Hello,

We supply technology kits to secondary schools. For next year we want a wooden tabletop excavator arm that pupils build themselves and then work by hand through water hydraulics. It should swing, raise its boom, move its stick and turn its bucket, each on its own control, and pupils should be able to see the water at work. Nothing electric. We expect to sell 5,000 kits a year.

In the lesson, a pupil scoops up to 20 g of lentils or beads from the desk, lifts them over the rim of a tub 100 mm high, swings aside and tips them in. The bucket has to reach desk level at least 220 mm from the swing axis, and the swing needs at least 55 degrees in all. Count on 20 N from a pupil's thumb in steady work, and 30 N for a short push. When the thumb lets go, the loaded arm should stay where it is.

Two kits share a desk, so the part that rests on it may be no larger than 300 x 160 mm. The arm, controls and hoses may overhang. Pupils carry it filled to the sink and back, so please keep it under 400 g with its water. It must stand by itself with the loaded arm stretched out, as we can't clamp anything to the desks.

Pupils are 11 and up. They have screwdrivers, small spanners, hex keys and white wood glue, and no power tools. They will spill water on it. Parts that leak or stick must be replaceable without breaking a glued joint, because a kit has to last for several classes.

Please send us a design we can put in front of our teachers.

Kind regards,
Purchasing, school technology kits

## Design

**What 20 g asks of a thumb**

The load is small, only 0.2 N, so the arm's own weight matters more. I estimate 29 g for the boom with its cylinder, 24 g for the stick with its cylinder and 32 g for the bucket. With the load, reached out at the top of the boom's travel, that makes about 147 N mm about the boom hinge. The boom has to lift this with 30 N at the thumb, and hold it with none.

Plastic syringes are the obvious cylinders: clear, cheap to replace and already sealed. The arm gets four of 5 ml, bore 12.45 mm. For the controls I weigh three sizes.

- Equal 5 ml syringes push hardest. But the boom's 47 mm stroke takes 5.7 ml, more than the nominal fill, so there is no water in reserve for a bubble or a drip.
- Common 10 ml syringes with a 15.9 mm bore have the reserve, but need 31 N at the top of the boom.
- The slim 10 ml pattern, bore 14.5 mm, needs 27 N and keeps the reserve. I take it.

The area ratio is (12.45/14.5)² = 0.74. With 3 N of friction at the control piston and 2 N at the working one, 20 N gives (20 - 3) x 0.74 - 2 = 10.5 N at the rod, and 30 N gives 18 N. One millimetre of thumb moves the rod 1.36 mm. Pulling back works by suction, at most about 10 N after friction. So I place the cylinders to push where work is done: the boom lifts, and the stick and bucket dig.

**Reach and layout**

The boom hinge stands 124 mm above the desk and 12 mm ahead of the swing axis. The boom is 126 mm and the stick 101 mm between hinges, and the teeth lie 81 mm from the bucket's hinge. The stick stops 37 degrees short of straight. Fully opened, the chain from boom hinge to teeth is 265 mm, so at desk level the teeth reach √(265² - 124²) + 12 = 246 mm.

The controls could lie loose at the ends of their hoses, but then they tangle and get dropped. I put them in a rack at the rear of the base. The fingers hook over the rack while the thumb pushes; the kit weighs about 3 N and would otherwise slide away. The slew cylinder lies beside the turntable. Its nozzle ends 114 mm behind the swing axis, just ahead of the control nozzles at 117 mm. That gives a base of 250 x 140 mm. In 3 mm sheet it is stiff enough lying on a desk; 6 mm would add about 70 g and use up the mass allowance.

**Three cylinders in a narrow arm**

Everything nests in layers about one mid-plane. The plates of each cylinder's cradle stand 14 mm apart. The column and stick plates run outside them with 0.25 mm a side, and the boom strips and bucket ears outside those with 0.5 mm. The boom is then 33.5 mm wide over its plates.

The syringe flanges are 25 mm across, wider than the 20.5 mm between the stick plates, so a barrel can't sink between them. I set each cradle's pivot 12 mm off the barrel's axis, and the bucket cylinder's flange just clears the stick with the bucket shut. On the pivot line it would strike the plates. The price is side load on the plunger: friction takes about a tenth of the boom's thrust at mid-travel and a fifth at the top.

The boom cylinder stands in the column and pushes 87 mm along the boom. Its lever is 53 mm at the bottom, 38 mm at mid-travel and 18 mm at the top. At mid-travel, 20 N at the thumb leaves 0.29 N m at the boom after friction; the slew has 0.32, the stick 0.34 and the bucket 0.28. The bucket cylinder acts straight on two ears with a 35 mm lever. A linkage would add plates and pins, and the direct drive already turns the bucket 85 degrees.

Let go, the pistons resist with 2 + 3 x 0.74 = 4.2 N at the rod. That covers the stick and bucket, which I estimate at 2.8 and 2.2 N. At the top of the boom it gives only 4.2 x 18.4 = 77 N mm against 147. So the boom hinge gets friction. A silicone washer under the lock nut, squeezed 0.6 mm, presses two 12 mm fibre washers on the column with about 32 N, which adds 81 N mm. A nylon sleeve keeps the column plates from closing on the cradle. The thumb must also overcome this friction when lifting: (147 + 81)/18.4 = 12.4 N, or 15.4 N with the side load, hence (15.4 + 2)/0.74 + 3 = 27 N.

Each push ends wood on wood, at least 5 mm before the piston meets the bead in its barrel. The column's pegs run in curved slots in the base, the stick meets stops inside the boom, and the bucket's top slat meets a toe on each stick plate.

**Sheet, screws and water**

All the wooden pieces are 3 mm plywood, laser-cut. At 5,000 kits that needs no tooling, and it suits flat plates with tabs and halvings. Moulded pieces would need a tool for nearly every shape and wouldn't be wood. Most glued slots are 0.15 mm over the sheet; slots that must come apart are 0.1 mm under. Only the base needs a second step, two countersinks for screw heads that must not touch the desk. The boom strips are 13 mm wide. If the bucket jams during a 30 N push, each carries about 150 N mm at the lift pin; over a section modulus of 83 mm³ that is under 2 MPa, where plywood bears tens.

Pivots are M3 screws in 3.2 mm holes with nylon-insert nuts. Nylon sleeves carry the cradles and centre the rod ends. A 1 mm acetal shim fills each rod end in line with the plunger's rib. Four clear PVC tubes, 5 mm outside and 3 mm inside, push onto the syringe nozzles, one closed circuit each, without valves. The slew tube loops out past the edge of the base.

Bare plywood swells if left wet, and the cradles could then bind between their plates. So the kit brings a water-based varnish with a brush, and a water-resistant white glue. Two thin coats put about 0.05 mm on each face, which leaves 0.25 - 2 x 0.05 = 0.15 mm at each side of a cradle. In the dry slots they would turn a grip of 0.1 mm into 0.1 + 4 x 0.05 = 0.3 mm, so these slots and their tabs stay bare. So do the faces that meet round them, or the cradles would grow wider by those films too. The pivot holes, the fibre washers, the column where they rub and any wood still to be glued are also left bare. The varnish weighs about 10 g dry, 4 g of it on the arm.

**Order of work**

Pupils glue the rack, bolt the column to the turntable and mount it. Each piece or glued group is varnished and dry before it is mounted; the column's collar and the slew holder's wall, glued on afterwards, are varnished in place. Then they add the boom cylinder, boom, stick and bucket, leaving the rods free. They fill each control to its 10 ml mark over a sink, push the working piston home and only then connect the tube. Last, they pump each rod out to its pin and set the boom's nut with 20 g in the bucket.

The rack lid, the slew holder's top plate and the cradles are pushed on dry. An arm syringe comes out once its two screws are drawn, though the stick and bucket cylinders share a hinge screw with the arm.

**Against the brief**

- Four separate movements, water visible, nothing electric: met.
- Desk-level reach 220 mm: met, 246 mm.
- Swing 55 degrees: met, 65.
- Tub 100 mm high: to be tested. With the boom at its top and the bucket's mouth level, the underside is only about 97 mm up. Tilted 20 degrees, the bucket clears about 108 mm, and 20 g should stay in. If it spills, the column must be taller, as the level bucket is 3 mm too low.
- 20 g with a thumb: to be tested. I expect 20 N to serve until the boom is 40 degrees above level, and 27 N at the top with the stick out. That is over your 20 N for steady work and possible only as a short push. Whether this will do is a question to you; if not, the lift pivot must move to lengthen the boom's lever there.
- Staying put: to be tested. At the top it is 158 N mm against 147, a thin margin that rests on how the pupil sets one nut. If the arm sinks, the hinge needs a stiffer silicone washer, and the thumb's 27 N rises with it.
- Area on the desk: met, 250 x 140 mm of the 300 x 160 allowed.
- Under 400 g filled: met by estimate, 275 g dry and about 340 g with water and tubes.
- Standing free: to be tested. I estimate 225 N mm holding the base down against 145 tipping it over its front edge. Should it tip, the base must reach further forward.
- Hand tools and white glue: met, with cross-head and 2 mm hex screws and 4 and 5.5 mm nuts.
- Replaceable parts: met for every syringe and tube.
- Several classes: not shown. Dry tabs wear with each change, and silicone slowly loses its squeeze; repeated use must show which spares the kit needs.
- Spilled water: to be tested. The wood is varnished, the glue resists water, and the cradles keep 0.15 mm a side in sheet of exactly 3 mm. A plate that comes or swells 5% thicker uses that up, so the sheet's thickness range must be settled with its supplier, and the side play and dry slots drawn to suit. But the dry tabs and slots with the faces that meet round them, the pivot holes and the rings under the fibre washers are bare and can still swell. Before release, coated pieces must show after a wetting that the cradles still turn freely and the dry plates still pull off.

Two habits need teaching. The stick must be folded in as the boom rises, or the bucket's mouth tilts and spills. And a fully drawn plunger stands about 95 mm from the front of the rack, a long stretch for a small hand; the other hand should then hold the rack while the thumb pushes.

design.py (build123d, millimetres) builds the pieces and their assembly, and ends with product, the parts list, where each made piece names the folder of its shop programs. Its other words: bodies: what moves as one, the first standing still; joins: how the copies of a body hold; joints: a tree, each at 0 in the pose drawn; holds_by: the pair that keeps a setting, or hand, or load; stops: copies that meet at the end of a range; loops: pins that close a linkage; couples: gears, screws, belts and cables; cables: drawn only; order: each copy with the way it comes from, and how far; show: about six seconds of the product at work; yearly: how many are made in a year; spec: the ratings, loads, sizes and flows of such a product; drives: what moves each axis; tools: tool points with their payload. Part 1 of 2:

FILE: design.py
"""Four-channel hydraulic excavator kit: laser-cut plywood, moved by water in eight syringes."""
from math import asin, atan2, cos, degrees, hypot, pi, radians, sin, sqrt
from typing import NamedTuple

from build123d import *


# Sheet and fits
T = 3
TAB_PLAY = 0.15  # a slot is this much over its tab, and white glue fills it
DRY_GRIP = 0.1  # a plate that shuts a syringe in is pushed dry on its tabs, and pulls off again
FLANGE_PLAY = 0.3  # round a syringe's flange or thumb pad in its slot
LEAD_IN = 0.5  # on tabs and at the mouths of halvings
SIDE_PLAY = 0.25  # on each side of a cradle or a rod end
NUT_PLAY = 0.2  # left under the lock nuts of the slew cylinder's two pivots
PIN = 3  # all pivots are M3 screws
PIN_HOLE = 3.2
LONG_SCREW, BOOM_SCREW = 40, 45
SLEEVE_D, SLEEVE_HOLE = 5, 5.2  # nylon spacers on the pivot screws, and a cradle's eye on one
SINK_D = 6.8  # takes the head of ISO 10642 M3
DRIVER_HOLE = 6
SMALL_SCREW, SMALL_HOLE = 2, 2.2
SMALL_NUT_AF, SMALL_NUT_H = 4, 1.6
CORNER = 2
TAB = 8
NUT_H, WASHER_D, WASHER_T = 4, 7, 0.5

# The boom's friction hinge: its lock nut squeezes a rubber washer, which presses a fibre washer in each boom side on the column
FRICTION_D, FRICTION_T = 12, 0.5
RUBBER_T, RUBBER_SQUEEZE = 3, 0.6


class Syringe(NamedTuple):
    """Along x from the middle of the flange; the plunger comes out toward +x."""
    bore: float
    outside: float
    length: float  # flange to shoulder
    span: float  # over the flange's wings
    width: float  # across the flange
    pad: float  # thumb pad
    piston: float  # length of the rubber piston


WORKING = Syringe(bore=12.45, outside=13.7, length=67, span=25, width=15.8, pad=14.5, piston=7)  # 5 ml
CONTROL = Syringe(bore=14.5, outside=16, length=81, span=29, width=19.5, pad=18.5, piston=8)  # 10 ml, the slim three-piece pattern
FLANGE_T, FLANGE_R, PAD_T, RIB_T = 2.2, 5, 2, 1
PAD_SHUT = 13  # flange to thumb pad, plunger pushed home
CONE, END_WALL, DISC_T = 1.1, 1, 1.2
BEAD_AT, BEAD_H = 4, 0.3  # retaining bead in the barrel's mouth
LUER_TIP, LUER_ROOT, LUER_L, LUER_BORE = 4, 4.45, 7.5, 2  # 6% Luer slip cone, ISO 80369-7
TUBE_D, TUBE_ON = 5, 7
RATIO = (WORKING.bore / CONTROL.bore) ** 2  # thumb travel for 1 mm at the rod
CHARGE = 10_000  # mm3 of water in a circuit's two barrels: one control syringe, drawn to its 10 ml mark

# Base; the slew axis is the origin
BASE_L, BASE_W, BASE_R, BASE_FRONT = 250, 140, 8, -38
BASE_REAR = BASE_FRONT + BASE_L

# Rack
RACK_H, RACK_L, RACK_INSIDE, LID_L = 25, 25, 128, 27
RACK_X = BASE_REAR - LID_L / 2
RACK_TAB = 10
CONTROL_PITCH, BARREL_PLAY = 35, 0.3
CONTROL_YS = [(k - 1.5) * CONTROL_PITCH for k in range(4)]
CONTROL_Z = T + RACK_H / 2
CONTROL_X = BASE_REAR - 5.5  # the flanges
WALL_XS = (RACK_X - 8.5, CONTROL_X - (FLANGE_T + T) / 2)  # the flanges seat on the rear wall
WING_SLOT = CONTROL.width - 1  # takes the rounded tip of a flange's wing
END_Y = (RACK_INSIDE + T) / 2

# Turntable and column; the arm's places are (forward, up)
TABLE_D = 60
THRUST_D = 48
TABLE_Z = 2 * T
TABLE_TOP = TABLE_Z + T
CRANK, LUG_W = 34, 13
COLUMN_W, COLUMN_TAB = 22, 14
PEG_W, PEG_L, PEG_PLAY = 5, 8, 0.5  # the slew stops; they stay off the table in thin sheet too
BOOM_PIVOT, LIFT_PIVOT = (12, 124), (8.5, 66)
FOOT_W = 40
FOOT_SCREWS = (12, 33.4)  # pitch along and across
COLLAR_Z, COLLAR_L, COLLAR_W, COLLAR_AT = 52, 19, 35, 2

# Cradles and rod ends
CRADLE_L, CRADLE_W, CRADLE_OFFSET = 69.5, 13, 12  # pivot to flange; the pivot lies off the barrel's axis
HEAD_L, HEAD_W, EYE_R = 8, 22, 4.5
LINK_TAB, NOZZLE_HOLE = 7, 6.2
ROD_PAD, ROD_SCREW = 10, 5.8  # thumb pad and clamping screw, from the pin
ROD_HEAD_L, ROD_HEAD_W = 8.5, 21
ROD_SLOT = PAD_T + FLANGE_PLAY

# Half widths inside each pair of plates
CRADLE_IN = 7
INNER_IN = CRADLE_IN + T + SIDE_PLAY  # column and stick
OUTER_IN = INNER_IN + T + FRICTION_T  # boom and ears
COLUMN_PITCH, EAR_PITCH = 2 * INNER_IN + T, 2 * OUTER_IN + T
SLEEVE_L = 2 * INNER_IN  # a cradle turns on it, and it keeps the plates of the column or the stick apart
ROD_IN = RIB_T / 2 + T + SIDE_PLAY  # between the two spacers that centre a rod end on its screw
ROD_SPACERS = {"boom": OUTER_IN - T - ROD_IN, "stick": INNER_IN - ROD_IN, "bucket": OUTER_IN - ROD_IN}  # their lengths

# Boom and stick
LINK_W = 13
BOOM_L, BOOM_LEVER = 126, 87
STICK_L, STICK_TAIL, STICK_SPARE = 101, 35, 16.5
SPACER_XS, SPACER_L = (-18, 84), 11
SPACER_NOTCH = (3.5, 9)  # deep and wide: clears the rod end
TOE_L, TOE_W = 14, 6  # from the bucket's hinge into its mouth: the bucket shuts against it

# Bucket; its mouth runs along x from the heel, and y is its depth
BUCKET_IN = 24  # half its width inside
CHEEK = ((0, 0), (22, 37), (62, 34.5), (83, 0))  # ends of three tangent arcs
CHEEK_START = 84
SLAT_START = (4, 2.5)
SLAT_HEADINGS = (61, 13, -36, -62)
TOP_SLAT_L, SLAT_L, LIP_L = 35.5, 25.5, 36
SLAT_TRIM = 0.8  # off each slat at a corner, so that their inner edges all but meet
LIP_TAB_AT, TEETH, TOOTH_L, TOOTH_TIP = 16, 8, 6, 2
SLAT_TABS = (TOP_SLAT_L / 2, SLAT_L / 2, SLAT_L / 2, LIP_TAB_AT)
EAR_LEVER, EAR_W, EAR_ROOT = 35, 10.5, (11.5, 10)
EAR_BLOCK = (-5, 27.5, -5, 10)  # x from, x to, y from, y to, about the hinge
EAR_SLAT = (8, 3)  # the top slat's edge, from the hinge
EAR_LAP = 10

# Slew cylinder's holder, drawn about the barrel's axis
HOLDER_AT, HOLDER_OFFSET = (53.5, -49), 6.5  # its swivel lies off the barrel's axis
HOLDER_FLANGE, HOLDER_WALL = 7, -5.5
HOLDER_REAR_L, HOLDER_REAR_W = 9, 27
HOLDER_TAB, HOLDER_TAB_Y = 4, 9
SLEW_Z = TABLE_TOP + NUT_H + WASHER_T + NUT_PLAY + T + RIB_T / 2
HOLDER_H = SLEW_Z + CRADLE_IN - 2 * T

# Pose, and ranges from it, in degrees; positive slews to the near side, lifts, reaches out and opens the bucket
BOOM_ANGLE, STICK_ANGLE, BUCKET_ANGLE = 54, -75, -51
RANGES = {"slew": (-40, 25), "boom": (-70, 2), "stick": (-35, 38), "bucket": (-12, 73.5)}


def polar(length, angle):
    return Vector(length * cos(radians(angle)), length * sin(radians(angle)))


def corners(sketch, *points):
    """The sketch's vertices that lie nearest to these points."""
    return [sketch.vertices().sort_by_distance((x, y, 0))[0] for x, y in points]


def mortise(along, across=T, rotation=0, play=TAB_PLAY):
    """The slot that takes a tab or a flange."""
    with BuildSketch(mode=Mode.PRIVATE) as slot:
        Rectangle(along + play, across + play, rotation=rotation)
    return slot.sketch


def tenon(length, width):
    """A tab, or two opposite ones, with their corners eased."""
    with BuildSketch(mode=Mode.PRIVATE) as tab:
        Rectangle(length, width)
        chamfer(tab.vertices(), LEAD_IN)
    return tab.sketch


def halving(depth, heading):
    """An open slot that takes a crossing plate; its mouth is at the origin."""
    half = (T + TAB_PLAY) / 2
    with BuildSketch(mode=Mode.PRIVATE) as slot:
        Polygon((0, -half - LEAD_IN), (LEAD_IN, -half), (depth, -half), (depth, half), (LEAD_IN, half), (0, half + LEAD_IN),
                align=None, rotation=heading)
    return slot.sketch


def peg_track():
    """The curved slot in which a peg of the column runs; its ends stop the slew."""
    low, high = RANGES["slew"]
    with BuildSketch(mode=Mode.PRIVATE) as track:
        Circle(hypot(INNER_IN + T, PEG_W / 2) + PEG_PLAY)
        Circle(INNER_IN - PEG_PLAY, mode=Mode.SUBTRACT)
        right, left = polar(PEG_W / 2, low), polar(-PEG_W / 2, high)
        Polygon(right, right + polar(THRUST_D, 90 + low), left + polar(THRUST_D, 90 + high), left, align=None, mode=Mode.INTERSECT)
    return track.sketch


def make_base():
    with BuildPart() as base:
        with BuildSketch():
            with Locations((BASE_FRONT + BASE_L / 2, 0)):
                RectangleRounded(BASE_L, BASE_W, BASE_R)
            with Locations((RACK_X, -END_Y), (RACK_X, END_Y)):
                add(mortise(RACK_TAB), mode=Mode.SUBTRACT)
            with Locations(*[(BASE_REAR, y) for y in CONTROL_YS]):  # the flanges slide in from behind
                Rectangle(2 * (BASE_REAR - CONTROL_X) + FLANGE_T + FLANGE_PLAY, WING_SLOT, mode=Mode.SUBTRACT)
            with Locations(*[(x, y) for x in WALL_XS for y in (-CONTROL_PITCH, CONTROL_PITCH)]):
                add(mortise(RACK_TAB, rotation=90), mode=Mode.SUBTRACT)
            with PolarLocations(0, 2):
                add(peg_track(), mode=Mode.SUBTRACT)
            with Locations((0, -CRANK)):  # a screwdriver reaches the crank screw from below
                Circle(DRIVER_HOLE / 2, mode=Mode.SUBTRACT)
        extrude(amount=T)
        with Locations(*[Location((x, y, 0), (180, 0, 0)) for x, y in ((0, 0), HOLDER_AT)]):
            CounterSinkHole(PIN_HOLE / 2, SINK_D / 2, counter_sink_angle=90)
    return base.part


def make_rack_wall():
    with BuildPart() as wall:
        with BuildSketch():
            Rectangle(RACK_INSIDE, RACK_H)
            with Locations(*[(x, -RACK_H / 2) for x in (-CONTROL_PITCH, CONTROL_PITCH)]):
                add(tenon(RACK_TAB, 2 * T))
            with Locations(*[(y, 0) for y in CONTROL_YS]):
                Circle((CONTROL.outside + BARREL_PLAY) / 2, mode=Mode.SUBTRACT)
            with Locations((0, RACK_H / 2)):  # for the divider
                add(halving(RACK_H / 2, -90), mode=Mode.SUBTRACT)
        extrude(amount=T)
    return wall.part


def make_rack_end():
    with BuildPart() as end:
        with BuildSketch():
            Rectangle(RACK_L, RACK_H)
            add(tenon(RACK_TAB, RACK_H + 2 * T))
        extrude(amount=T)
    return end.part


def make_rack_divider():
    with BuildPart() as divider:
        with BuildSketch():
            Rectangle(RACK_L, RACK_H)
            with Locations((0, RACK_H / 2)):
                add(tenon(RACK_TAB, 2 * T))
            with Locations(*[(x - RACK_X, -RACK_H / 2) for x in WALL_XS]):  # for the walls
                add(halving(RACK_H / 2, 90), mode=Mode.SUBTRACT)
        extrude(amount=T)
    return divider.part


def make_rack_lid():
    with BuildPart() as lid:
        with BuildSketch():
            RectangleRounded(LID_L, BASE_W, CORNER)
            with GridLocations(0, END_Y, 1, 3):
                add(mortise(RACK_TAB, play=-DRY_GRIP), mode=Mode.SUBTRACT)
            with Locations(*[(CONTROL_X - RACK_X, y) for y in CONTROL_YS]):  # keep the barrels in when a plunger is pulled
                Rectangle(FLANGE_T + FLANGE_PLAY, WING_SLOT, mode=Mode.SUBTRACT)
        extrude(amount=T)
    return lid.part


def make_thrust_washer():
    """Turns with the turntable: it passes the column's pegs and holds the foot's nuts."""
    with BuildPart() as washer:
        with BuildSketch():
            Circle(THRUST_D / 2)
            Circle(PIN_HOLE / 2, mode=Mode.SUBTRACT)
            with GridLocations(0, COLUMN_PITCH, 1, 2):
                add(mortise(PEG_W), mode=Mode.SUBTRACT)
            with GridLocations(*FOOT_SCREWS, 2, 2):
                RegularPolygon((SMALL_NUT_AF + TAB_PLAY) / 2, 6, major_radius=False, mode=Mode.SUBTRACT)
        extrude(amount=T)
    return washer.part


def make_turntable():
    with BuildPart() as table:
        with BuildSketch() as outline:
            Circle(TABLE_D / 2)
            SlotCenterPoint((0, -CRANK / 2), (0, -CRANK), LUG_W)
            fillet(corners(outline, (-LUG_W / 2, -TABLE_D / 2), (LUG_W / 2, -TABLE_D / 2)), CORNER)
            with Locations((0, 0), (0, -CRANK)):
                Circle(PIN_HOLE / 2, mode=Mode.SUBTRACT)
            with GridLocations(0, COLUMN_PITCH, 1, 2):
                add(mortise(COLUMN_TAB), mode=Mode.SUBTRACT)
            with GridLocations(*FOOT_SCREWS, 2, 2):
                Circle(SMALL_HOLE / 2, mode=Mode.SUBTRACT)
        extrude(amount=T)
    return table.part


def to_crown(start, side):
    """Where a straight edge from start runs into the column's round top: side is 1 in front, -1 behind."""
    to = Vector(BOOM_PIVOT) - start
    return start + polar(sqrt(to.length ** 2 - (LINK_W / 2) ** 2), degrees(atan2(to.Y, to.X) - side * asin(LINK_W / 2 / to.length)))


def make_column_side():
    """Drawn as it stands: x forward, y above the table."""
    with BuildPart() as side:
        with BuildSketch():
            with BuildLine():
                root = Line((-COLUMN_W / 2, TABLE_TOP), (COLUMN_W / 2, TABLE_TOP))
                front = Line(root @ 1, to_crown(root @ 1, 1))
                rear = Line(root @ 0, to_crown(root @ 0, -1))
                TangentArc(front @ 1, rear @ 1, tangent=front % 1)
            make_face()
            with Locations((0, TABLE_TOP)):
                add(tenon(COLUMN_TAB, 2 * T))
                add(tenon(PEG_W, 2 * PEG_L))  # reaches down into the base's track
            with Locations((0, TABLE_TOP)):  # halving for the foot, which holds the tab down
                Rectangle(COLUMN_W, T + TAB_PLAY, align=(Align.MIN, Align.MIN), mode=Mode.SUBTRACT)
            with Locations((COLLAR_AT, COLLAR_Z + T / 2)):
                Rectangle(COLUMN_W, T + TAB_PLAY, align=(Align.MAX, Align.CENTER), mode=Mode.SUBTRACT)
            with Locations(BOOM_PIVOT, LIFT_PIVOT):
                Circle(PIN_HOLE / 2, mode=Mode.SUBTRACT)
        extrude(amount=T)
    return side.part


def make_column_foot():
    with BuildPart() as foot:
        with BuildSketch():
            RectangleRounded(COLUMN_W, FOOT_W, CORNER)
            with Locations((COLUMN_W / 2, 0)), GridLocations(0, COLUMN_PITCH, 1, 2):
                add(halving(COLUMN_W / 2, 180), mode=Mode.SUBTRACT)
            Circle(PIN_HOLE / 2, mode=Mode.SUBTRACT)
            with GridLocations(*FOOT_SCREWS, 2, 2):
                Circle(SMALL_HOLE / 2, mode=Mode.SUBTRACT)
        extrude(amount=T)
    return foot.part


def make_column_collar():
    with BuildPart() as collar:
        with BuildSketch():
            RectangleRounded(COLLAR_L, COLLAR_W, CORNER)
            with Locations((-COLLAR_L / 2, 0)), GridLocations(0, COLUMN_PITCH, 1, 2):
                add(halving(COLLAR_L / 2, 0), mode=Mode.SUBTRACT)
        extrude(amount=T)
    return collar.part


def make_boom_side():
    with BuildPart() as side:
        with BuildSketch():
            SlotCenterPoint((BOOM_L / 2, 0), (BOOM_L, 0), LINK_W)
            with Locations((0, 0), (BOOM_LEVER, 0), (BOOM_L, 0)):
                Circle(PIN_HOLE / 2, mode=Mode.SUBTRACT)
        extrude(amount=T)
    return side.part


def make_stick_stop():
    """Lies inside a boom side, drawn about the stick's hinge: the stick's lower edge meets one face of its nose at each end of the range."""
    folded, opened = (STICK_ANGLE + end for end in RANGES["stick"])
    pin = BOOM_LEVER - BOOM_L
    with BuildPart() as stop:
        with BuildSketch():
            SlotCenterPoint((pin / 2, 0), (pin, 0), LINK_W)
            for angle in (folded, opened):
                Rectangle(STICK_L, LINK_W, rotation=angle, mode=Mode.SUBTRACT)
            with Locations((pin, 0)):
                Circle(PIN_HOLE / 2, mode=Mode.SUBTRACT)
        extrude(amount=T)
    return stop.part


def make_stick_side():
    shut = BUCKET_ANGLE + RANGES["bucket"][0]
    with BuildPart() as side:
        with BuildSketch() as outline:
            with Locations(((STICK_L - STICK_TAIL) / 2, 0)):
                Rectangle(STICK_L + STICK_TAIL + LINK_W, LINK_W)
            fillet(outline.vertices(), EYE_R)
            with Locations(Location((STICK_L, 0), shut) * Pos(0, EAR_SLAT[1] - T / 2)):  # the toe meets the top slat
                RectangleRounded(TOE_L, TOE_W, CORNER, align=(Align.MIN, Align.MAX))
            with Locations(*[(x, 0) for x in (-STICK_TAIL, 0, STICK_SPARE, STICK_L)]):
                Circle(PIN_HOLE / 2, mode=Mode.SUBTRACT)
            with Locations(*[(x, 0) for x in SPACER_XS]):
                add(mortise(LINK_TAB), mode=Mode.SUBTRACT)
        extrude(amount=T)
    return side.part


def make_stick_spacer():
    with BuildPart() as spacer:
        with BuildSketch():
            Rectangle(SPACER_L, 2 * INNER_IN)
            add(tenon(LINK_TAB, 2 * (INNER_IN + T)))
            with GridLocations(SPACER_L, 0, 2, 1):
                RectangleRounded(2 * SPACER_NOTCH[0], SPACER_NOTCH[1], 1, mode=Mode.SUBTRACT)
        extrude(amount=T)
    return spacer.part


def slat_places():
    """Where each slat begins, heading along it, in the cheek's plane."""
    at, places = Vector(SLAT_START), []
    for heading, length in zip(SLAT_HEADINGS, (TOP_SLAT_L, SLAT_L, SLAT_L, LIP_L)):
        places.append(Location(at, heading))
        at += polar(length, heading)
    return places


def make_bucket_cheek():
    with BuildPart() as cheek:
        with BuildSketch() as outline:
            with BuildLine():
                heading = polar(1, CHEEK_START)
                for start, end in zip(CHEEK, CHEEK[1:]):
                    heading = TangentArc(start, end, tangent=heading) % 1
                Line(CHEEK[-1], CHEEK[0])
            make_face()
            fillet(corners(outline, CHEEK[0], CHEEK[-1]), 1)
            with Locations(*[place * Pos(at, 0) for place, at in zip(slat_places(), SLAT_TABS)]):
                add(mortise(TAB), mode=Mode.SUBTRACT)
        extrude(amount=T, dir=(0, 0, 1))
    return cheek.part


def slat_outline(start, end, tab_at):
    """A slat from x = start to end, with a tab into each cheek."""
    with BuildSketch(mode=Mode.PRIVATE) as slat:
        with Locations(((start + end) / 2, 0)):
            Rectangle(end - start, 2 * BUCKET_IN)
        with Locations((tab_at, 0)):
            add(tenon(TAB, 2 * (BUCKET_IN + T)))
    return slat.sketch


def make_top_slat():
    with BuildPart() as slat:
        with BuildSketch():
            add(slat_outline(0, TOP_SLAT_L - SLAT_TRIM, SLAT_TABS[0]))
            with GridLocations(0, EAR_PITCH, 1, 2):  # for the ears
                add(halving(EAR_LAP, 0), mode=Mode.SUBTRACT)
        extrude(amount=T)
    return slat.part


def make_bucket_slat():
    with BuildPart() as slat:
        with BuildSketch():
            add(slat_outline(SLAT_TRIM, SLAT_L - SLAT_TRIM, SLAT_TABS[1]))
        extrude(amount=T)
    return slat.part


def make_bucket_lip():
    pitch = 2 * BUCKET_IN / TEETH
    with BuildPart() as lip:
        with BuildSketch():
            add(slat_outline(SLAT_TRIM, LIP_L - TOOTH_L, LIP_TAB_AT))
            with Locations((LIP_L - TOOTH_L, 0)), GridLocations(0, pitch, 1, TEETH):
                Polygon((0, -pitch / 2), (TOOTH_L, -TOOTH_TIP / 2), (TOOTH_L, TOOTH_TIP / 2), (0, pitch / 2), align=None)
        extrude(amount=T)
    return lip.part


def make_bucket_ear():
    """About the bucket's hinge; x runs down the top slat."""
    x0, x1, y0, y1 = EAR_BLOCK
    pin = Vector(0, EAR_LEVER)
    with BuildPart() as ear:
        with BuildSketch():
            with Locations(((x0 + x1) / 2, (y0 + y1) / 2)):
                RectangleRounded(x1 - x0, y1 - y0, CORNER)
            arm = Vector(EAR_ROOT) - pin
            SlotCenterPoint(pin + arm * 0.6, pin, EAR_W)
            with Locations((x1, EAR_SLAT[1])):  # for the top slat
                add(halving(x1 - EAR_SLAT[0] - EAR_LAP, 180), mode=Mode.SUBTRACT)
            with Locations((0, 0), pin):
                Circle(PIN_HOLE / 2, mode=Mode.SUBTRACT)
        extrude(amount=T)
    return ear.part


def make_cradle_side():
    """About its pivot; the barrel lies along x."""
    with BuildPart() as side:
        with BuildSketch() as outline:
            with Locations((-EYE_R, CRADLE_OFFSET)):
                Rectangle(CRADLE_L + EYE_R, CRADLE_W, align=(Align.MIN, Align.CENTER))
            with Locations((CRADLE_L, CRADLE_OFFSET)):
                RectangleRounded(HEAD_L, HEAD_W, CORNER)
            Rectangle(2 * EYE_R, CRADLE_OFFSET, align=(Align.CENTER, Align.MIN))
            Circle(EYE_R)
            fillet(corners(outline, (-EYE_R, CRADLE_OFFSET + CRADLE_W / 2), (EYE_R, CRADLE_OFFSET - CRADLE_W / 2)), CORNER)
            Circle(SLEEVE_HOLE / 2, mode=Mode.SUBTRACT)
            with Locations((0, CRADLE_OFFSET)):
                add(mortise(LINK_TAB, rotation=90, play=-DRY_GRIP), mode=Mode.SUBTRACT)
            with Locations((CRADLE_L, CRADLE_OFFSET)):
                add(mortise(WORKING.width, FLANGE_T, rotation=90, play=FLANGE_PLAY), mode=Mode.SUBTRACT)
        extrude(amount=T)
    return side.part


def make_cradle_end():
    with BuildPart() as end:
        with BuildSketch():
            Rectangle(2 * CRADLE_IN, CRADLE_W)
            add(tenon(2 * (CRADLE_IN + T), LINK_TAB))
            Circle(NOZZLE_HOLE / 2, mode=Mode.SUBTRACT)  # centres the nozzle by the tube on it
        extrude(amount=T)
    return end.part


def make_rod_cheek():
    """Half a rod end, about its pin: the T-slot takes the thumb pad and one rib of the plunger."""
    with BuildPart() as cheek:
        with BuildSketch():
            with Locations((-ROD_PAD, 0)):
                RectangleRounded(ROD_HEAD_L, ROD_HEAD_W, CORNER)
            SlotCenterPoint((-ROD_SCREW / 2, 0), (0, 0), 2 * EYE_R)
            with Locations((-ROD_PAD, 0)):
                Rectangle(ROD_SLOT, WORKING.pad + FLANGE_PLAY, mode=Mode.SUBTRACT)
                Rectangle(ROD_HEAD_L, ROD_SLOT, align=(Align.MAX, Align.CENTER), mode=Mode.SUBTRACT)
            Circle(PIN_HOLE / 2, mode=Mode.SUBTRACT)
            with Locations((-ROD_SCREW, 0)):
                Circle(SMALL_HOLE / 2, mode=Mode.SUBTRACT)
        extrude(amount=T)
    return cheek.part


def make_rod_shim():
    """As thick as the plunger's rib: it fills the gap between the cheeks where their bolt clamps them."""
    with BuildPart() as shim:
        with BuildSketch():
            Circle(EYE_R)
            Rectangle(ROD_PAD - ROD_SLOT / 2, 2 * EYE_R, align=(Align.MAX, Align.CENTER))
            Circle(PIN_HOLE / 2, mode=Mode.SUBTRACT)
            with Locations((-ROD_SCREW, 0)):
                Circle(SMALL_HOLE / 2, mode=Mode.SUBTRACT)
        extrude(amount=RIB_T)
    return shim.part


def make_holder_plate():
    with BuildPart() as plate:
        with BuildSketch():
            with Locations((HOLDER_WALL, 0)):
                RectangleRounded(HOLDER_REAR_L, HOLDER_REAR_W, CORNER)
                RectangleRounded(HOLDER_FLANGE + HEAD_L / 2 - HOLDER_WALL, HEAD_W, CORNER, align=(Align.MIN, Align.CENTER))
            with Locations((HOLDER_WALL, -HOLDER_TAB_Y), (HOLDER_WALL, HOLDER_TAB_Y)):
                add(mortise(HOLDER_TAB, rotation=90, play=-DRY_GRIP), mode=Mode.SUBTRACT)
            with Locations((HOLDER_FLANGE, 0)):
                add(mortise(WORKING.width, FLANGE_T, rotation=90, play=FLANGE_PLAY), mode=Mode.SUBTRACT)
            with Locations((0, -HOLDER_OFFSET)):
                Circle(PIN_HOLE / 2, mode=Mode.SUBTRACT)
        extrude(amount=T)
    return plate.part


def make_holder_wall():
    with BuildPart() as wall:
        with BuildSketch():
            with Locations((0, HOLDER_H / 2)):
                Rectangle(HOLDER_REAR_W - 2, HOLDER_H)
                with GridLocations(2 * HOLDER_TAB_Y, 0, 2, 1):
                    add(tenon(HOLDER_TAB, HOLDER_H + 2 * T))
            SlotCenterPoint((0, HOLDER_H), (0, HOLDER_H - CRADLE_IN), 2 * CRADLE_IN, mode=Mode.SUBTRACT)  # the barrel's seat
        extrude(amount=T)
    return wall.part


# Bought pieces
def nozzle_tip(s):
    return -s.length - CONE - LUER_L


def piston_tip(s):
    return END_WALL - s.length - CONE


def make_barrel(s):
    inside, floor = s.bore / 2, END_WALL - s.length
    with BuildPart() as part:
        with BuildSketch(Plane.YZ):
            RectangleRounded(s.width, s.span, FLANGE_R)
            Circle(s.outside / 2 - 0.1, mode=Mode.SUBTRACT)
        extrude(amount=FLANGE_T / 2, both=True)
        with BuildSketch():
            Polygon((nozzle_tip(s), LUER_BORE / 2), (floor - CONE, LUER_BORE / 2), (floor, inside),
                    (-BEAD_AT, inside), (-BEAD_AT, inside - BEAD_H), (-BEAD_AT / 2, inside), (FLANGE_T / 2, inside),
                    (FLANGE_T / 2, s.outside / 2), (-s.length, s.outside / 2), (-s.length - CONE, LUER_ROOT / 2),
                    (nozzle_tip(s), LUER_TIP / 2), align=None)
        revolve(axis=Axis.X)
    return part.part


def button(s):
    """Half section of the plunger's head, over which the piston is snapped."""
    back, r = END_WALL - s.length + s.piston, s.bore / 2
    return [(back - 4.5, 0), (back - 4.5, r - 2.2), (back - 2.5, r - 2.2), (back - 2.5, r - 3.5), (back, r - 3.5)]


def make_piston(s):
    """Drawn pushed home, like the plunger."""
    face, r = END_WALL - s.length, s.bore / 2
    back = face + s.piston
    with BuildPart() as part:
        with BuildSketch():
            Polygon((face - CONE, 0), *button(s), (back, r), (back - 1.5, r), (back - 2, r - 0.5), (face + 2, r - 0.5),
                    (face + 1.5, r), (face, r), (face - CONE, LUER_BORE / 2), align=None)
        revolve(axis=Axis.X)
    return part.part


def make_plunger(s):
    back, r = END_WALL - s.length + s.piston, s.bore / 2
    rib, neck = r - 0.45, r - 2.5
    with BuildPart() as part:
        with BuildSketch():
            Polygon((back + DISC_T, 0), (back + DISC_T, r - 0.05), (back, r - 0.05), *button(s)[::-1], align=None)
            with Locations((PAD_SHUT, 0)):
                Rectangle(PAD_T, s.pad / 2, align=(Align.CENTER, Align.MIN))
        revolve(axis=Axis.X)
        for plane in (Plane.XY, Plane.XZ):
            with BuildSketch(plane):
                Polygon((back, -rib), (0, -rib), (PAD_SHUT / 2, -neck), (PAD_SHUT, -neck),
                        (PAD_SHUT, neck), (PAD_SHUT / 2, neck), (0, rib), (back, rib), align=None)
            extrude(amount=RIB_T / 2, both=True)
    return part.part


def cross_recess(top, d):
    with BuildPart(mode=Mode.PRIVATE) as recess:
        for plane in (Plane.XZ, Plane.YZ):
            with BuildSketch(plane):
                Polygon((-d / 2, top), (-d / 6, top - d / 2), (d / 6, top - d / 2), (d / 2, top), align=None)
            extrude(amount=d / 9, both=True)
    return recess.part


def pan_screw(d, length, head_d, head_h):
    with BuildPart() as screw:
        Cylinder(head_d / 2, head_h, align=(Align.CENTER, Align.CENTER, Align.MIN))
        fillet(screw.edges().sort_by(Axis.Z)[-1], head_h / 2)
        Cylinder(d / 2, length, align=(Align.CENTER, Align.CENTER, Align.MAX))
        chamfer(screw.edges().sort_by(Axis.Z)[0], d / 9)
        add(cross_recess(head_h, d), mode=Mode.SUBTRACT)
    return screw.part


def make_pivot_screw(length):
    return pan_screw(PIN, length, 5.6, 2.4)


def make_long_screw(length):
    return pan_screw(PIN, length, 6, 2.4)


def make_small_screw(length):
    return pan_screw(SMALL_SCREW, length, 4, 1.6)


def make_sunk_screw(length):
    head_d, head_h = 6.72, 1.86
    with BuildPart() as screw:
        with BuildSketch(Plane.XZ):
            Polygon((0, 0), (0, -length), (PIN / 2, -length), (PIN / 2, -head_h), (head_d / 2, 0), align=None)
        revolve(axis=Axis.Z)
        with BuildSketch():
            RegularPolygon(1, 6, major_radius=False)
        extrude(amount=-1.3, mode=Mode.SUBTRACT)
    return screw.part


def lock_nut(d, across_flats, height):
    with BuildPart() as nut:
        with BuildSketch():
            RegularPolygon(across_flats / 2, 6, major_radius=False)
        extrude(amount=0.6 * height)
        Cylinder(across_flats / 2 - 0.15, height, align=(Align.CENTER, Align.CENTER, Align.MIN))
        fillet(nut.edges().sort_by(Axis.Z)[-1], height / 8)
        Hole(d / 2)
    return nut.part


def make_lock_nut():
    return lock_nut(PIN, 5.5, NUT_H)


def make_rod_nut():
    return lock_nut(SMALL_SCREW, SMALL_NUT_AF, 2.2)


def make_foot_nut():
    with BuildPart() as nut:
        with BuildSketch():
            RegularPolygon(SMALL_NUT_AF / 2, 6, major_radius=False)
            Circle(SMALL_SCREW / 2, mode=Mode.SUBTRACT)
        extrude(amount=SMALL_NUT_H)
    return nut.part


def plain_washer(d, thickness):
    with BuildPart() as washer:
        Cylinder(d / 2, thickness, align=(Align.CENTER, Align.CENTER, Align.MIN))
        Hole(PIN_HOLE / 2)
    return washer.part


def make_nylon_washer():
    return plain_washer(WASHER_D, WASHER_T)


def make_friction_washer():
    return plain_washer(FRICTION_D, FRICTION_T)


def make_rubber_washer():
    """Drawn free: what the nut squeezes out of it lies in the boom side."""
    return plain_washer(WASHER_D, RUBBER_T)


def make_spacer(length):
    with BuildPart() as spacer:
        Cylinder(SLEEVE_D / 2, length, align=(Align.CENTER, Align.CENTER, Align.MIN))
        chamfer(spacer.edges().filter_by(GeomType.CIRCLE), 0.3)
        Hole(PIN_HOLE / 2)
    return spacer.part


# Places. In the arm's plane x is forward, y up, and z toward the operator's right
ARM = Location(Plane((0, 0, 0), x_dir=(-1, 0, 0), z_dir=(0, 1, 0)))
BOOM = ARM * Pos(BOOM_PIVOT) * Rot(Z=BOOM_ANGLE)
STICK = BOOM * Pos(BOOM_L, 0) * Rot(Z=STICK_ANGLE)
BUCKET = STICK * Pos(STICK_L, 0) * Rot(Z=BUCKET_ANGLE)
MOUTH = BUCKET * Pos(EAR_SLAT) * slat_places()[0].inverse()
ACROSS = Rot(X=90) * Pos(0, 0, -T / 2)  # a plate that lies between two sides, along their x
END_ON = Rot(Y=90) * Pos(0, 0, -T / 2)  # a plate that stands between two sides, square to their x
SLATS = [MOUTH * place * ACROSS for place in slat_places()]
FLIP = Rot(X=180)


class Ram(NamedTuple):
    """A working cylinder as it stands: its pivot, its flange and its rod's pin, with x toward the pin."""
    pivot: Location
    flange: Location
    pin: Location
    out: float


def ram(axis, turned=0):
    pivot, target, flange_at, offset = MOUNTS[axis]
    to = (pivot.inverse() * HINGES[axis] * Rot(Z=turned) * HINGES[axis].inverse() * target).position
    reach = hypot(to.X, to.Y)
    aimed = pivot * Rot(Z=degrees(atan2(to.Y, to.X) - asin(offset / reach)))
    along = sqrt(reach ** 2 - offset ** 2)
    return Ram(aimed, aimed * Pos(flange_at, offset), aimed * Pos(along, offset), along - flange_at - PAD_SHUT - ROD_PAD)


HINGES = {"slew": Pos(0, 0, TABLE_Z), "boom": BOOM, "stick": STICK, "bucket": BUCKET}
MOUNTS = {  # each cylinder's pivot, the pin that it pushes, and where its flange lies from the pivot
    "slew": (Pos(*HOLDER_AT, SLEW_Z), Pos(0, -CRANK, SLEW_Z), HOLDER_FLANGE, HOLDER_OFFSET),
    "boom": (ARM * Pos(LIFT_PIVOT), BOOM * Pos(BOOM_LEVER, 0), CRADLE_L, CRADLE_OFFSET),
    "stick": (BOOM, STICK * Pos(-STICK_TAIL, 0), CRADLE_L, CRADLE_OFFSET),
    "bucket": (STICK, BUCKET * Pos(0, EAR_LEVER), CRADLE_L, CRADLE_OFFSET),
}
RAMS = {axis: ram(axis) for axis in MOUNTS}
AXES = list(RAMS)
ARM_RAMS = [RAMS[axis] for axis in AXES[1:]]
CONTROLS = {axis: Pos(CONTROL_X, y, CONTROL_Z) for axis, y in zip(AXES, CONTROL_YS)}
# Each control plunger stands as far out as the charge that its cylinder leaves it, and is not overfilled
CONTROL_OUT = {axis: CHARGE / (pi * CONTROL.bore ** 2 / 4) - RATIO * r.out for axis, r in RAMS.items()}
HOLDER = RAMS["slew"].pivot * Pos(0, HOLDER_OFFSET, T - SLEW_Z)
LONG_PINS = [RAMS["boom"].pin, STICK, BUCKET, RAMS["bucket"].pin]
SHORT_PINS = [RAMS["boom"].pivot, RAMS["stick"].pin]
BOOM_NUT = OUTER_IN + T + RUBBER_T - RUBBER_SQUEEZE + WASHER_T
# The rod ends' bolts go in from above at the slew cylinder, and from the operator's left on the arm
ROD_ENDS = [RAMS["slew"].pin] + [r.pin * FLIP for r in ARM_RAMS]


def pair(place, inside, thickness=T):
    """Two like pieces, each so far from the middle: the near one, then the far one."""
    return [place * Pos(0, 0, -inside - thickness), place * Pos(0, 0, inside)]

if __name__ == "__main__":
    rack_wall, rack_end, column_side = make_rack_wall(), make_rack_end(), make_column_side()
    boom_side, stick_stop, stick_side, stick_spacer = make_boom_side(), make_stick_stop(), make_stick_side(), make_stick_spacer()
    bucket_cheek, bucket_slat, bucket_ear = make_bucket_cheek(), make_bucket_slat(), make_bucket_ear()
    cradle_side, cradle_end, holder_plate = make_cradle_side(), make_cradle_end(), make_holder_plate()
    rod_cheek, rod_shim, rod_screw, rod_nut = make_rod_cheek(), make_rod_shim(), make_small_screw(10), make_rod_nut()
    working_barrel, working_plunger, working_piston = make_barrel(WORKING), make_plunger(WORKING), make_piston(WORKING)
    control_barrel, control_plunger, control_piston = make_barrel(CONTROL), make_plunger(CONTROL), make_piston(CONTROL)
    long_screw, short_screw, foot_screw = make_long_screw(LONG_SCREW), make_pivot_screw(32), make_small_screw(8)
    nut, foot_nut, washer = make_lock_nut(), make_foot_nut(), make_nylon_washer()
    sleeve, friction_washer = make_spacer(SLEEVE_L), make_friction_washer()
    boom_spacer, tail_spacer, ear_spacer = (make_spacer(length) for length in ROD_SPACERS.values())
    assembly = Compound(children=[
        Location() * make_base(),  # Base-1
        *[Pos(x, 0, CONTROL_Z) * Rot(Z=90) * ACROSS * rack_wall for x in WALL_XS],  # Rack wall
        *[Pos(RACK_X, y, CONTROL_Z) * ACROSS * rack_end for y in (-END_Y, END_Y)],  # Rack end
        Pos(RACK_X, 0, CONTROL_Z) * ACROSS * make_rack_divider(),  # Rack divider-1
        Pos(RACK_X, 0, T + RACK_H) * make_rack_lid(),  # Rack lid-1
        *[place * control_barrel for place in CONTROLS.values()],  # Control barrel
        *[CONTROLS[axis] * Pos(CONTROL_OUT[axis], 0) * control_plunger for axis in AXES],  # Control plunger
        *[CONTROLS[axis] * Pos(CONTROL_OUT[axis], 0) * control_piston for axis in AXES],  # Control piston
        Pos(0, 0, T) * make_thrust_washer(),  # Thrust washer-1
        Pos(0, 0, TABLE_Z) * make_turntable(),  # Turntable-1
        *[place * column_side for place in pair(ARM, INNER_IN)],  # Column side
        Pos(0, 0, TABLE_TOP) * make_column_foot(),  # Column foot-1
        Pos(-COLLAR_AT, 0, COLLAR_Z) * make_column_collar(),  # Column collar-1
        *[Pos(0, 0, TABLE_TOP + T) * place * foot_screw for place in GridLocations(*FOOT_SCREWS, 2, 2).locations],  # Foot screw
        *[Pos(0, 0, TABLE_Z) * place * FLIP * foot_nut for place in GridLocations(*FOOT_SCREWS, 2, 2).locations],  # Foot nut
        *[place * boom_side for place in pair(BOOM, OUTER_IN)],  # Boom side
        *[place * stick_stop for place in pair(BOOM * Pos(BOOM_L, 0), OUTER_IN - T)],  # Stick stop
        *[place * stick_side for place in pair(STICK, INNER_IN)],  # Stick side
        *[STICK * Pos(x, 0) * ACROSS * stick_spacer for x in SPACER_XS],  # Stick spacer
        *[place * bucket_cheek for place in pair(MOUTH, BUCKET_IN)],  # Bucket cheek
        SLATS[0] * make_top_slat(),  # Top slat-1
        *[place * bucket_slat for place in SLATS[1:3]],  # Bucket slat
        SLATS[3] * make_bucket_lip(),  # Bucket lip-1
        *[place * bucket_ear for place in pair(BUCKET, OUTER_IN)],  # Bucket ear
        *[HOLDER * Pos(0, 0, z) * holder_plate for z in (0, T + HOLDER_H)],  # Holder plate
        HOLDER * Pos(HOLDER_WALL, 0, T) * Rot(Z=90) * ACROSS * make_holder_wall(),  # Holder wall-1
        *[place * cradle_side for r in ARM_RAMS for place in pair(r.pivot, CRADLE_IN)],  # Cradle side
        *[r.pivot * Pos(0, CRADLE_OFFSET) * END_ON * cradle_end for r in ARM_RAMS],  # Cradle end
        *[r.flange * working_barrel for r in RAMS.values()],  # Barrel
        *[r.flange * Pos(r.out, 0) * working_plunger for r in RAMS.values()],  # Plunger
        *[r.flange * Pos(r.out, 0) * working_piston for r in RAMS.values()],  # Piston
        *[place * rod_cheek for end in ROD_ENDS for place in pair(end, RIB_T / 2)],  # Rod cheek
        *[place * Pos(0, 0, -RIB_T / 2) * rod_shim for place in ROD_ENDS],  # Rod shim
        *[place * Pos(-ROD_SCREW, 0, RIB_T / 2 + T) * rod_screw for place in ROD_ENDS],  # Rod screw
        *[place * Pos(-ROD_SCREW, 0, -RIB_T / 2 - T) * FLIP * Rot(Z=30) * rod_nut for place in ROD_ENDS],  # Rod nut
        *[r.pivot * Pos(0, 0, -INNER_IN) * sleeve for r in ARM_RAMS],  # Cradle sleeve
        *[place * boom_spacer for place in pair(RAMS["boom"].pin, ROD_IN, ROD_SPACERS["boom"])],  # Boom spacer
        *[place * tail_spacer for place in pair(RAMS["stick"].pin, ROD_IN, ROD_SPACERS["stick"])],  # Tail spacer
        *[place * ear_spacer for place in pair(RAMS["bucket"].pin, ROD_IN, ROD_SPACERS["bucket"])],  # Ear spacer
        *[place * friction_washer for place in pair(BOOM, INNER_IN + T, FRICTION_T)],  # Friction washer
        BOOM * Pos(0, 0, BOOM_NUT - WASHER_T - RUBBER_T) * make_rubber_washer(),  # Rubber washer-1
        BOOM * Pos(0, 0, -OUTER_IN - T) * FLIP * make_long_screw(BOOM_SCREW),  # Boom screw-1
        *[place * Pos(0, 0, -OUTER_IN - T) * FLIP * long_screw for place in LONG_PINS],  # Long screw
        *[place * Pos(0, 0, -INNER_IN - T) * FLIP * short_screw for place in SHORT_PINS],  # Short screw
        FLIP * make_sunk_screw(18),  # Slew screw-1
        Pos(HOLDER_AT) * FLIP * make_sunk_screw(12),  # Holder screw-1
        Pos(0, -CRANK, TABLE_Z) * FLIP * make_pivot_screw(20),  # Crank screw-1
        *[place * Pos(0, 0, OUTER_IN + T) * nut for place in LONG_PINS],  # Lock nut
        *[place * Pos(0, 0, INNER_IN + T) * nut for place in SHORT_PINS],  # Lock nut
        BOOM * Pos(0, 0, BOOM_NUT) * nut,  # Lock nut-7
        Pos(0, 0, TABLE_TOP + T + WASHER_T) * nut,  # Lock nut-8
        Pos(*HOLDER_AT, 2 * T + NUT_PLAY) * nut,  # Lock nut-9
        Pos(0, -CRANK, TABLE_TOP) * nut,  # Lock nut-10
        Pos(0, -CRANK, SLEW_Z + RIB_T / 2 + T + NUT_PLAY) * nut,  # Lock nut-11
        Pos(0, 0, TABLE_TOP + T) * washer,  # Nylon washer-1
        Pos(0, -CRANK, TABLE_TOP + NUT_H) * washer,  # Nylon washer-2
        BOOM * Pos(0, 0, BOOM_NUT - WASHER_T) * washer,  # Nylon washer-3
    ])


def at(place, x=0, y=0, z=0):
    return [round(v, 3) for v in (place * Pos(x, y, z)).position]


def way(place, x=1, y=0, z=0):
    return [round(v, 5) for v in ((place * Pos(x, y, z)).position - place.position).normalized()]


def copies(name, *numbers):
    return [f"{name}-{n}" for n in numbers]


def put(what, direction=None, far=20):
    step = {"put": [what] if isinstance(what, str) else what}
    return step | {"from": direction, "travel": far} if direction else step


UP, DOWN, NEAR, FAR, FRONT, REAR = [0, 0, 1], [0, 0, -1], [0, -1, 0], [0, 1, 0], [-1, 0, 0], [1, 0, 0]
NUMBER = {axis: n for n, axis in enumerate(AXES, 1)}
CARRIER = {"slew": "frame", "boom": "turret", "stick": "boom", "bucket": "stick"}
MOVED = {"slew": "turret", "boom": "boom", "stick": "stick", "bucket": "bucket"}


def travel(axis, scale=1):
    """The rod's way from the pose to both ends of its axis's range; scaled, that of its control plunger."""
    return sorted(round(scale * (ram(axis, end).out - RAMS[axis].out), 2) for end in RANGES[axis])


def cradle_sides(axis):
    return copies("Cradle side", 2 * NUMBER[axis] - 3, 2 * NUMBER[axis] - 2)


def rod_cheeks(axis):
    return copies("Rod cheek", 2 * NUMBER[axis] - 1, 2 * NUMBER[axis])


def cylinder_steps(axis):
    """A working syringe gets its rod end and, on the arm, its cradle."""
    n, end = NUMBER[axis], ROD_ENDS[NUMBER[axis] - 1]
    back, front = rod_cheeks(axis)
    steps = [put([f"Barrel-{n}", f"Plunger-{n}", f"Piston-{n}"]), put(back, way(end, 0, 0, -1)), put(f"Rod shim-{n}", way(end, 0, 0, 1)),
             put(front, way(end, 0, 0, 1)), put(f"Rod screw-{n}", way(end, 0, 0, 1)), put(f"Rod nut-{n}", way(end, 0, 0, -1))]
    if axis != "slew":
        near, far = cradle_sides(axis)
        steps += [put(f"Cradle end-{n - 1}", way(end, -1)), put(near, NEAR), put(far, FAR), put(f"Cradle sleeve-{n - 1}", NEAR, 30)]
    return {"group": f"{axis} cylinder", "steps": steps}


def pin_steps(screw, nut):
    return [put(screw, NEAR, 50), put(f"Lock nut-{nut}", FAR)]


def line(axis, *between):
    """One circuit: the tube from nozzle to nozzle, and in it the water from piston to piston."""
    flange, control = RAMS[axis].flange, CONTROLS[axis]
    route = [[f"{axis} cylinder", at(flange, nozzle_tip(WORKING) + TUBE_ON), way(flange, -1)], *[list(point) for point in between],
             ["frame", at(control, nozzle_tip(CONTROL) + TUBE_ON), REAR]]
    rod = [f"{axis} rod", at(flange, piston_tip(WORKING) + RAMS[axis].out), way(flange, -1)]
    thumb = [f"{axis} control", at(control, piston_tip(CONTROL) + CONTROL_OUT[axis]), REAR]
    return [{"d": TUBE_D, "finish": "clear", "through": route}, {"d": LUER_BORE - 0.2, "finish": "clear", "through": [rod, *route, thumb]}]


def torque(axis, thumb):
    """N m at the hinge, at mid-travel, from a thumb's force on the control plunger, after all friction."""
    middle = sum(RANGES[axis]) / 2
    out, (_, _, flange_at, offset) = ram(axis, middle).out, MOUNTS[axis]
    lever = abs(ram(axis, middle + 0.5).out - ram(axis, middle - 0.5).out) / radians(1)
    # The cylinder's pivot lies off its axis, so the plunger bears sideways on the barrel's bead and on its piston
    overhang = BEAD_AT + out + PAD_SHUT + ROD_PAD
    guided = WORKING.length - END_WALL - WORKING.piston / 2 - BEAD_AT - out
    rub = PLUNGER_MU * offset / (flange_at - BEAD_AT + overhang) * (1 + 2 * overhang / guided)
    thrust = ((thumb - CONTROL_DRAG) * RATIO - WORKING_DRAG) / (1 + rub)
    return round((thrust * lever - (BOOM_FRICTION if axis == "boom" else 0)) / 1000, 2)


def spacer(length, grams):
    return {"bought": f"nylon spacer {PIN_HOLE} x {SLEEVE_D} x {length:g}", "material": "PA6", "finish": "white plastic", "grams": grams}


def pivot_screw(length, grams):
    return {"bought": f"pan head screw DIN 7985 M3 x {length}", "material": "cold-heading steel C10C", "finish": "zinc steel", "grams": grams,
            "threads": [{"male": True, "d": PIN, "pitch": 0.5, "from": [0, 0, 0], "to": [0, 0, -length]}]}


THUMB, THUMB_PEAK = 20, 30  # N; 165 kPa at most
CONTROL_DRAG, WORKING_DRAG = 3, 2  # N of friction at each piston, an estimate
PLUNGER_MU, FIBRE_MU = 0.2, 0.3  # a plunger in its barrel, and fibre on plywood, estimates
RUBBER_FORCE = 32  # N from the rubber washer, 60 Shore A, squeezed by a fifth: 1.2 turns of its nut
BOOM_FRICTION = 2 * FIBRE_MU * RUBBER_FORCE * (FRICTION_D ** 3 - PIN_HOLE ** 3) / (FRICTION_D ** 2 - PIN_HOLE ** 2) / 3  # 81 N mm
SPEEDS = {"slew": 40, "boom": 30, "stick": 40, "bucket": 45}  # degrees a second, as a hand moves them
# After gluing, the wood gets two coats of clear water-based varnish, 0.05 mm a face; dry tabs and slots with the
# faces that meet round them, pivot holes, friction washers, the column under them and wood still to be glued stay bare
WOODEN = ["Base", "Rack wall", "Rack end", "Rack divider", "Rack lid", "Thrust washer", "Turntable", "Column side", "Column foot",
          "Column collar", "Boom side", "Stick stop", "Stick side", "Stick spacer", "Bucket cheek", "Top slat", "Bucket slat",
          "Bucket lip", "Bucket ear", "Holder plate", "Holder wall", "Cradle side", "Cradle end", "Rod cheek"]
SYRINGE_5, SYRINGE_10 = "syringe 5 ml, Luer slip (hydraulic cylinder)", "syringe 10 ml, Luer slip (hand pump)"

product = {
    "name": "Four-channel hydraulic excavator kit",
    "yearly": 5000,
    "pieces": {
        **{name: {"folder": name.lower().replace(" ", "_"), "material": "plywood", "finish": "plywood"} for name in WOODEN},
        "Rod shim": {"folder": "rod_shim", "material": "acetal (POM)", "finish": "white plastic"},
        "Barrel": {"bought": SYRINGE_5, "material": "PP", "finish": "clear", "grams": 2.3},
        "Plunger": {"bought": SYRINGE_5, "material": "PP", "finish": "white plastic", "grams": 1.9},
        "Piston": {"bought": SYRINGE_5, "material": "rubber", "finish": "black rubber", "grams": 0.7},
        "Control barrel": {"bought": SYRINGE_10, "material": "PP", "finish": "clear", "grams": 3.5},
        "Control plunger": {"bought": SYRINGE_10, "material": "PP", "finish": "white plastic", "grams": 2.9},
        "Control piston": {"bought": SYRINGE_10, "material": "rubber", "finish": "black rubber", "grams": 1.3},
        "Cradle sleeve": spacer(SLEEVE_L, 0.27),
        "Boom spacer": spacer(ROD_SPACERS["boom"], 0.09),
        "Tail spacer": spacer(ROD_SPACERS["stick"], 0.08),
        "Ear spacer": spacer(ROD_SPACERS["bucket"], 0.13),
        "Friction washer": {"bought": f"vulcanised fibre washer {PIN_HOLE} x {FRICTION_D} x {FRICTION_T}", "material": "vulcanised fibre",
                            "finish": "#a8835a plastic", "grams": 0.06},
        "Rubber washer": {"bought": f"silicone washer {PIN_HOLE} x {WASHER_D} x {RUBBER_T}, 60 Shore A", "material": "silicone",
                          "finish": "white rubber", "grams": 0.1},
        "Boom screw": pivot_screw(BOOM_SCREW, 2.3),
        "Long screw": pivot_screw(LONG_SCREW, 2.1),
        "Short screw": {"bought": "ISO7045 M3x32"},
        "Crank screw": {"bought": "ISO7045 M3x20"},
        "Slew screw": {"bought": "ISO10642 M3x18", "finish": "zinc steel"},
        "Holder screw": {"bought": "ISO10642 M3x12", "finish": "zinc steel"},
        "Rod screw": {"bought": "ISO7045 M2x10"},
        "Rod nut": {"bought": "ISO10511 M2"},
        "Foot screw": {"bought": "ISO7045 M2x8"},
        "Foot nut": {"bought": "ISO4032 M2"},
        "Lock nut": {"bought": "ISO10511 M3"},
        "Nylon washer": {"bought": "NYLON M3"},
    },
    # A pivot screw that is free to turn in its holes is counted, with its spacers, with the plate under its head
    "bodies": {
        "frame": ["Base-1"],
        "turret": ["Turntable-1", "Thrust washer-1", "Column foot-1", "Column collar-1", "Crank screw-1", "Short screw-1", "Nylon washer-2",
                   *copies("Column side", 1, 2), *copies("Foot screw", 1, 2, 3, 4), *copies("Foot nut", 1, 2, 3, 4),
                   *copies("Lock nut", 5, 10, 11), *copies("Cradle sleeve", 1, 2)],
        "boom": [*copies("Boom side", 1, 2), *copies("Stick stop", 1, 2), *copies("Long screw", 1, 2), *copies("Lock nut", 1, 2, 7),
                 "Boom screw-1", *copies("Friction washer", 1, 2), "Rubber washer-1", "Nylon washer-3", *copies("Boom spacer", 1, 2)],
        "stick": [*copies("Stick side", 1, 2), *copies("Stick spacer", 1, 2), "Short screw-2", "Lock nut-6", "Cradle sleeve-3",
                  *copies("Tail spacer", 1, 2)],
        "bucket": [*copies("Bucket cheek", 1, 2), "Top slat-1", *copies("Bucket slat", 1, 2), "Bucket lip-1", *copies("Bucket ear", 1, 2),
                   *copies("Long screw", 3, 4), *copies("Lock nut", 3, 4), *copies("Ear spacer", 1, 2)],
        "slew cylinder": ["Barrel-1", "Holder wall-1", *copies("Holder plate", 1, 2)],
        **{f"{axis} cylinder": [f"Barrel-{NUMBER[axis]}", f"Cradle end-{NUMBER[axis] - 1}", *cradle_sides(axis)] for axis in AXES[1:]},
        **{f"{axis} rod": [f"Plunger-{n}", f"Piston-{n}", f"Rod shim-{n}", f"Rod screw-{n}", f"Rod nut-{n}", *rod_cheeks(axis)]
           for axis, n in NUMBER.items()},
        **{f"{axis} control": [f"Control plunger-{n}", f"Control piston-{n}"] for axis, n in NUMBER.items()},
    },
    # Tabs and halvings take water-resistant white glue; the syringes lie loose in their slots. The rack's lid, the holder's top
    # plate and the cradles stay dry, so that every syringe can be changed. Nothing lifts lid or plate, and their tabs, tight or
    # easy, take the thrust in shear; a cradle is shut in between the plates of the column or the stick until its screw is drawn.
    "joins": [[a, b, "glue"] for ones, others in [
        (copies("Rack wall", 1, 2), ["Base-1", "Rack divider-1"]),
        (copies("Rack end", 1, 2), ["Base-1"]),
        (["Thrust washer-1"], ["Turntable-1"]),
        (copies("Column side", 1, 2), ["Turntable-1", "Column foot-1", "Column collar-1"]),
        *[([f"Stick stop-{n}", f"Friction washer-{n}"], [f"Boom side-{n}"]) for n in (1, 2)],
        (copies("Stick spacer", 1, 2), copies("Stick side", 1, 2)),
        (["Top slat-1", *copies("Bucket slat", 1, 2), "Bucket lip-1"], copies("Bucket cheek", 1, 2)),
        (copies("Bucket ear", 1, 2), ["Top slat-1"]),
        (["Holder wall-1"], ["Holder plate-1"]),
    ] for a in ones for b in others] + [[a, b, "press"] for a, others in [
        ("Rack lid-1", ["Rack end-1", "Rack divider-1", "Rack end-2"]),
        ("Holder wall-1", ["Holder plate-2"]),
        *[(f"Cradle end-{NUMBER[axis] - 1}", cradle_sides(axis)) for axis in AXES[1:]],
    ] for b in others],
    "joints": [
        *[{"name": axis, "type": "hinge", "on": CARRIER[axis], "moves": MOVED[axis], "at": at(HINGES[axis]),
           "axis": way(HINGES[axis], 0, 0, 1), "range": RANGES[axis],
           **({"holds_by": ["Friction washer-1", "Column side-1"]} if axis == "boom" else {})} for axis in AXES],
        *[{"name": f"{axis} swivel", "type": "hinge", "on": CARRIER[axis], "moves": f"{axis} cylinder",
           "at": [*HOLDER_AT, T] if axis == "slew" else at(r.pivot), "axis": way(r.pivot, 0, 0, 1)} for axis, r in RAMS.items()],
        *[{"name": f"{axis} stroke", "type": "slide", "on": f"{axis} cylinder", "moves": f"{axis} rod", "at": at(r.flange),
           "axis": way(r.flange), "range": travel(axis)} for axis, r in RAMS.items()],
        *[{"name": f"{axis} thumb", "type": "slide", "on": "frame", "moves": f"{axis} control", "at": at(place),
           "axis": REAR, "range": travel(axis, -RATIO)} for axis, place in CONTROLS.items()],
    ],
    # Each cylinder's push ends wood on wood, before its piston reaches the barrel's bead. Boom and bucket draw back until
    # their pistons are home, unless the bucket meets the table first; the control piston is then at its 10 ml mark, 6 mm short of its bead.
    "stops": [
        *[{"joint": "slew", "at": end, "between": ["Column side-1", "Base-1"]} for end in RANGES["slew"]],
        {"joint": "boom", "at": RANGES["boom"][0], "between": ["Piston-2", "Barrel-2"]},
        {"joint": "boom", "at": RANGES["boom"][1], "between": ["Cradle side-1", "Cradle side-3"]},
        *[{"joint": "stick", "at": end, "between": ["Stick side-1", "Stick stop-1"]} for end in RANGES["stick"]],
        {"joint": "bucket", "at": RANGES["bucket"][0], "between": ["Top slat-1", "Stick side-1"]},
        {"joint": "bucket", "at": RANGES["bucket"][1], "between": ["Piston-4", "Barrel-4"]},
    ],
    "loops": [{"between": [f"{axis} rod", MOVED[axis]], "at": at(r.pin), "axis": way(r.pin, 0, 0, 1)} for axis, r in RAMS.items()],
    "couples": [{"follows": f"{axis} thumb", "drive": f"{axis} stroke", "ratio": round(-RATIO, 3), "cable": True} for axis in AXES],
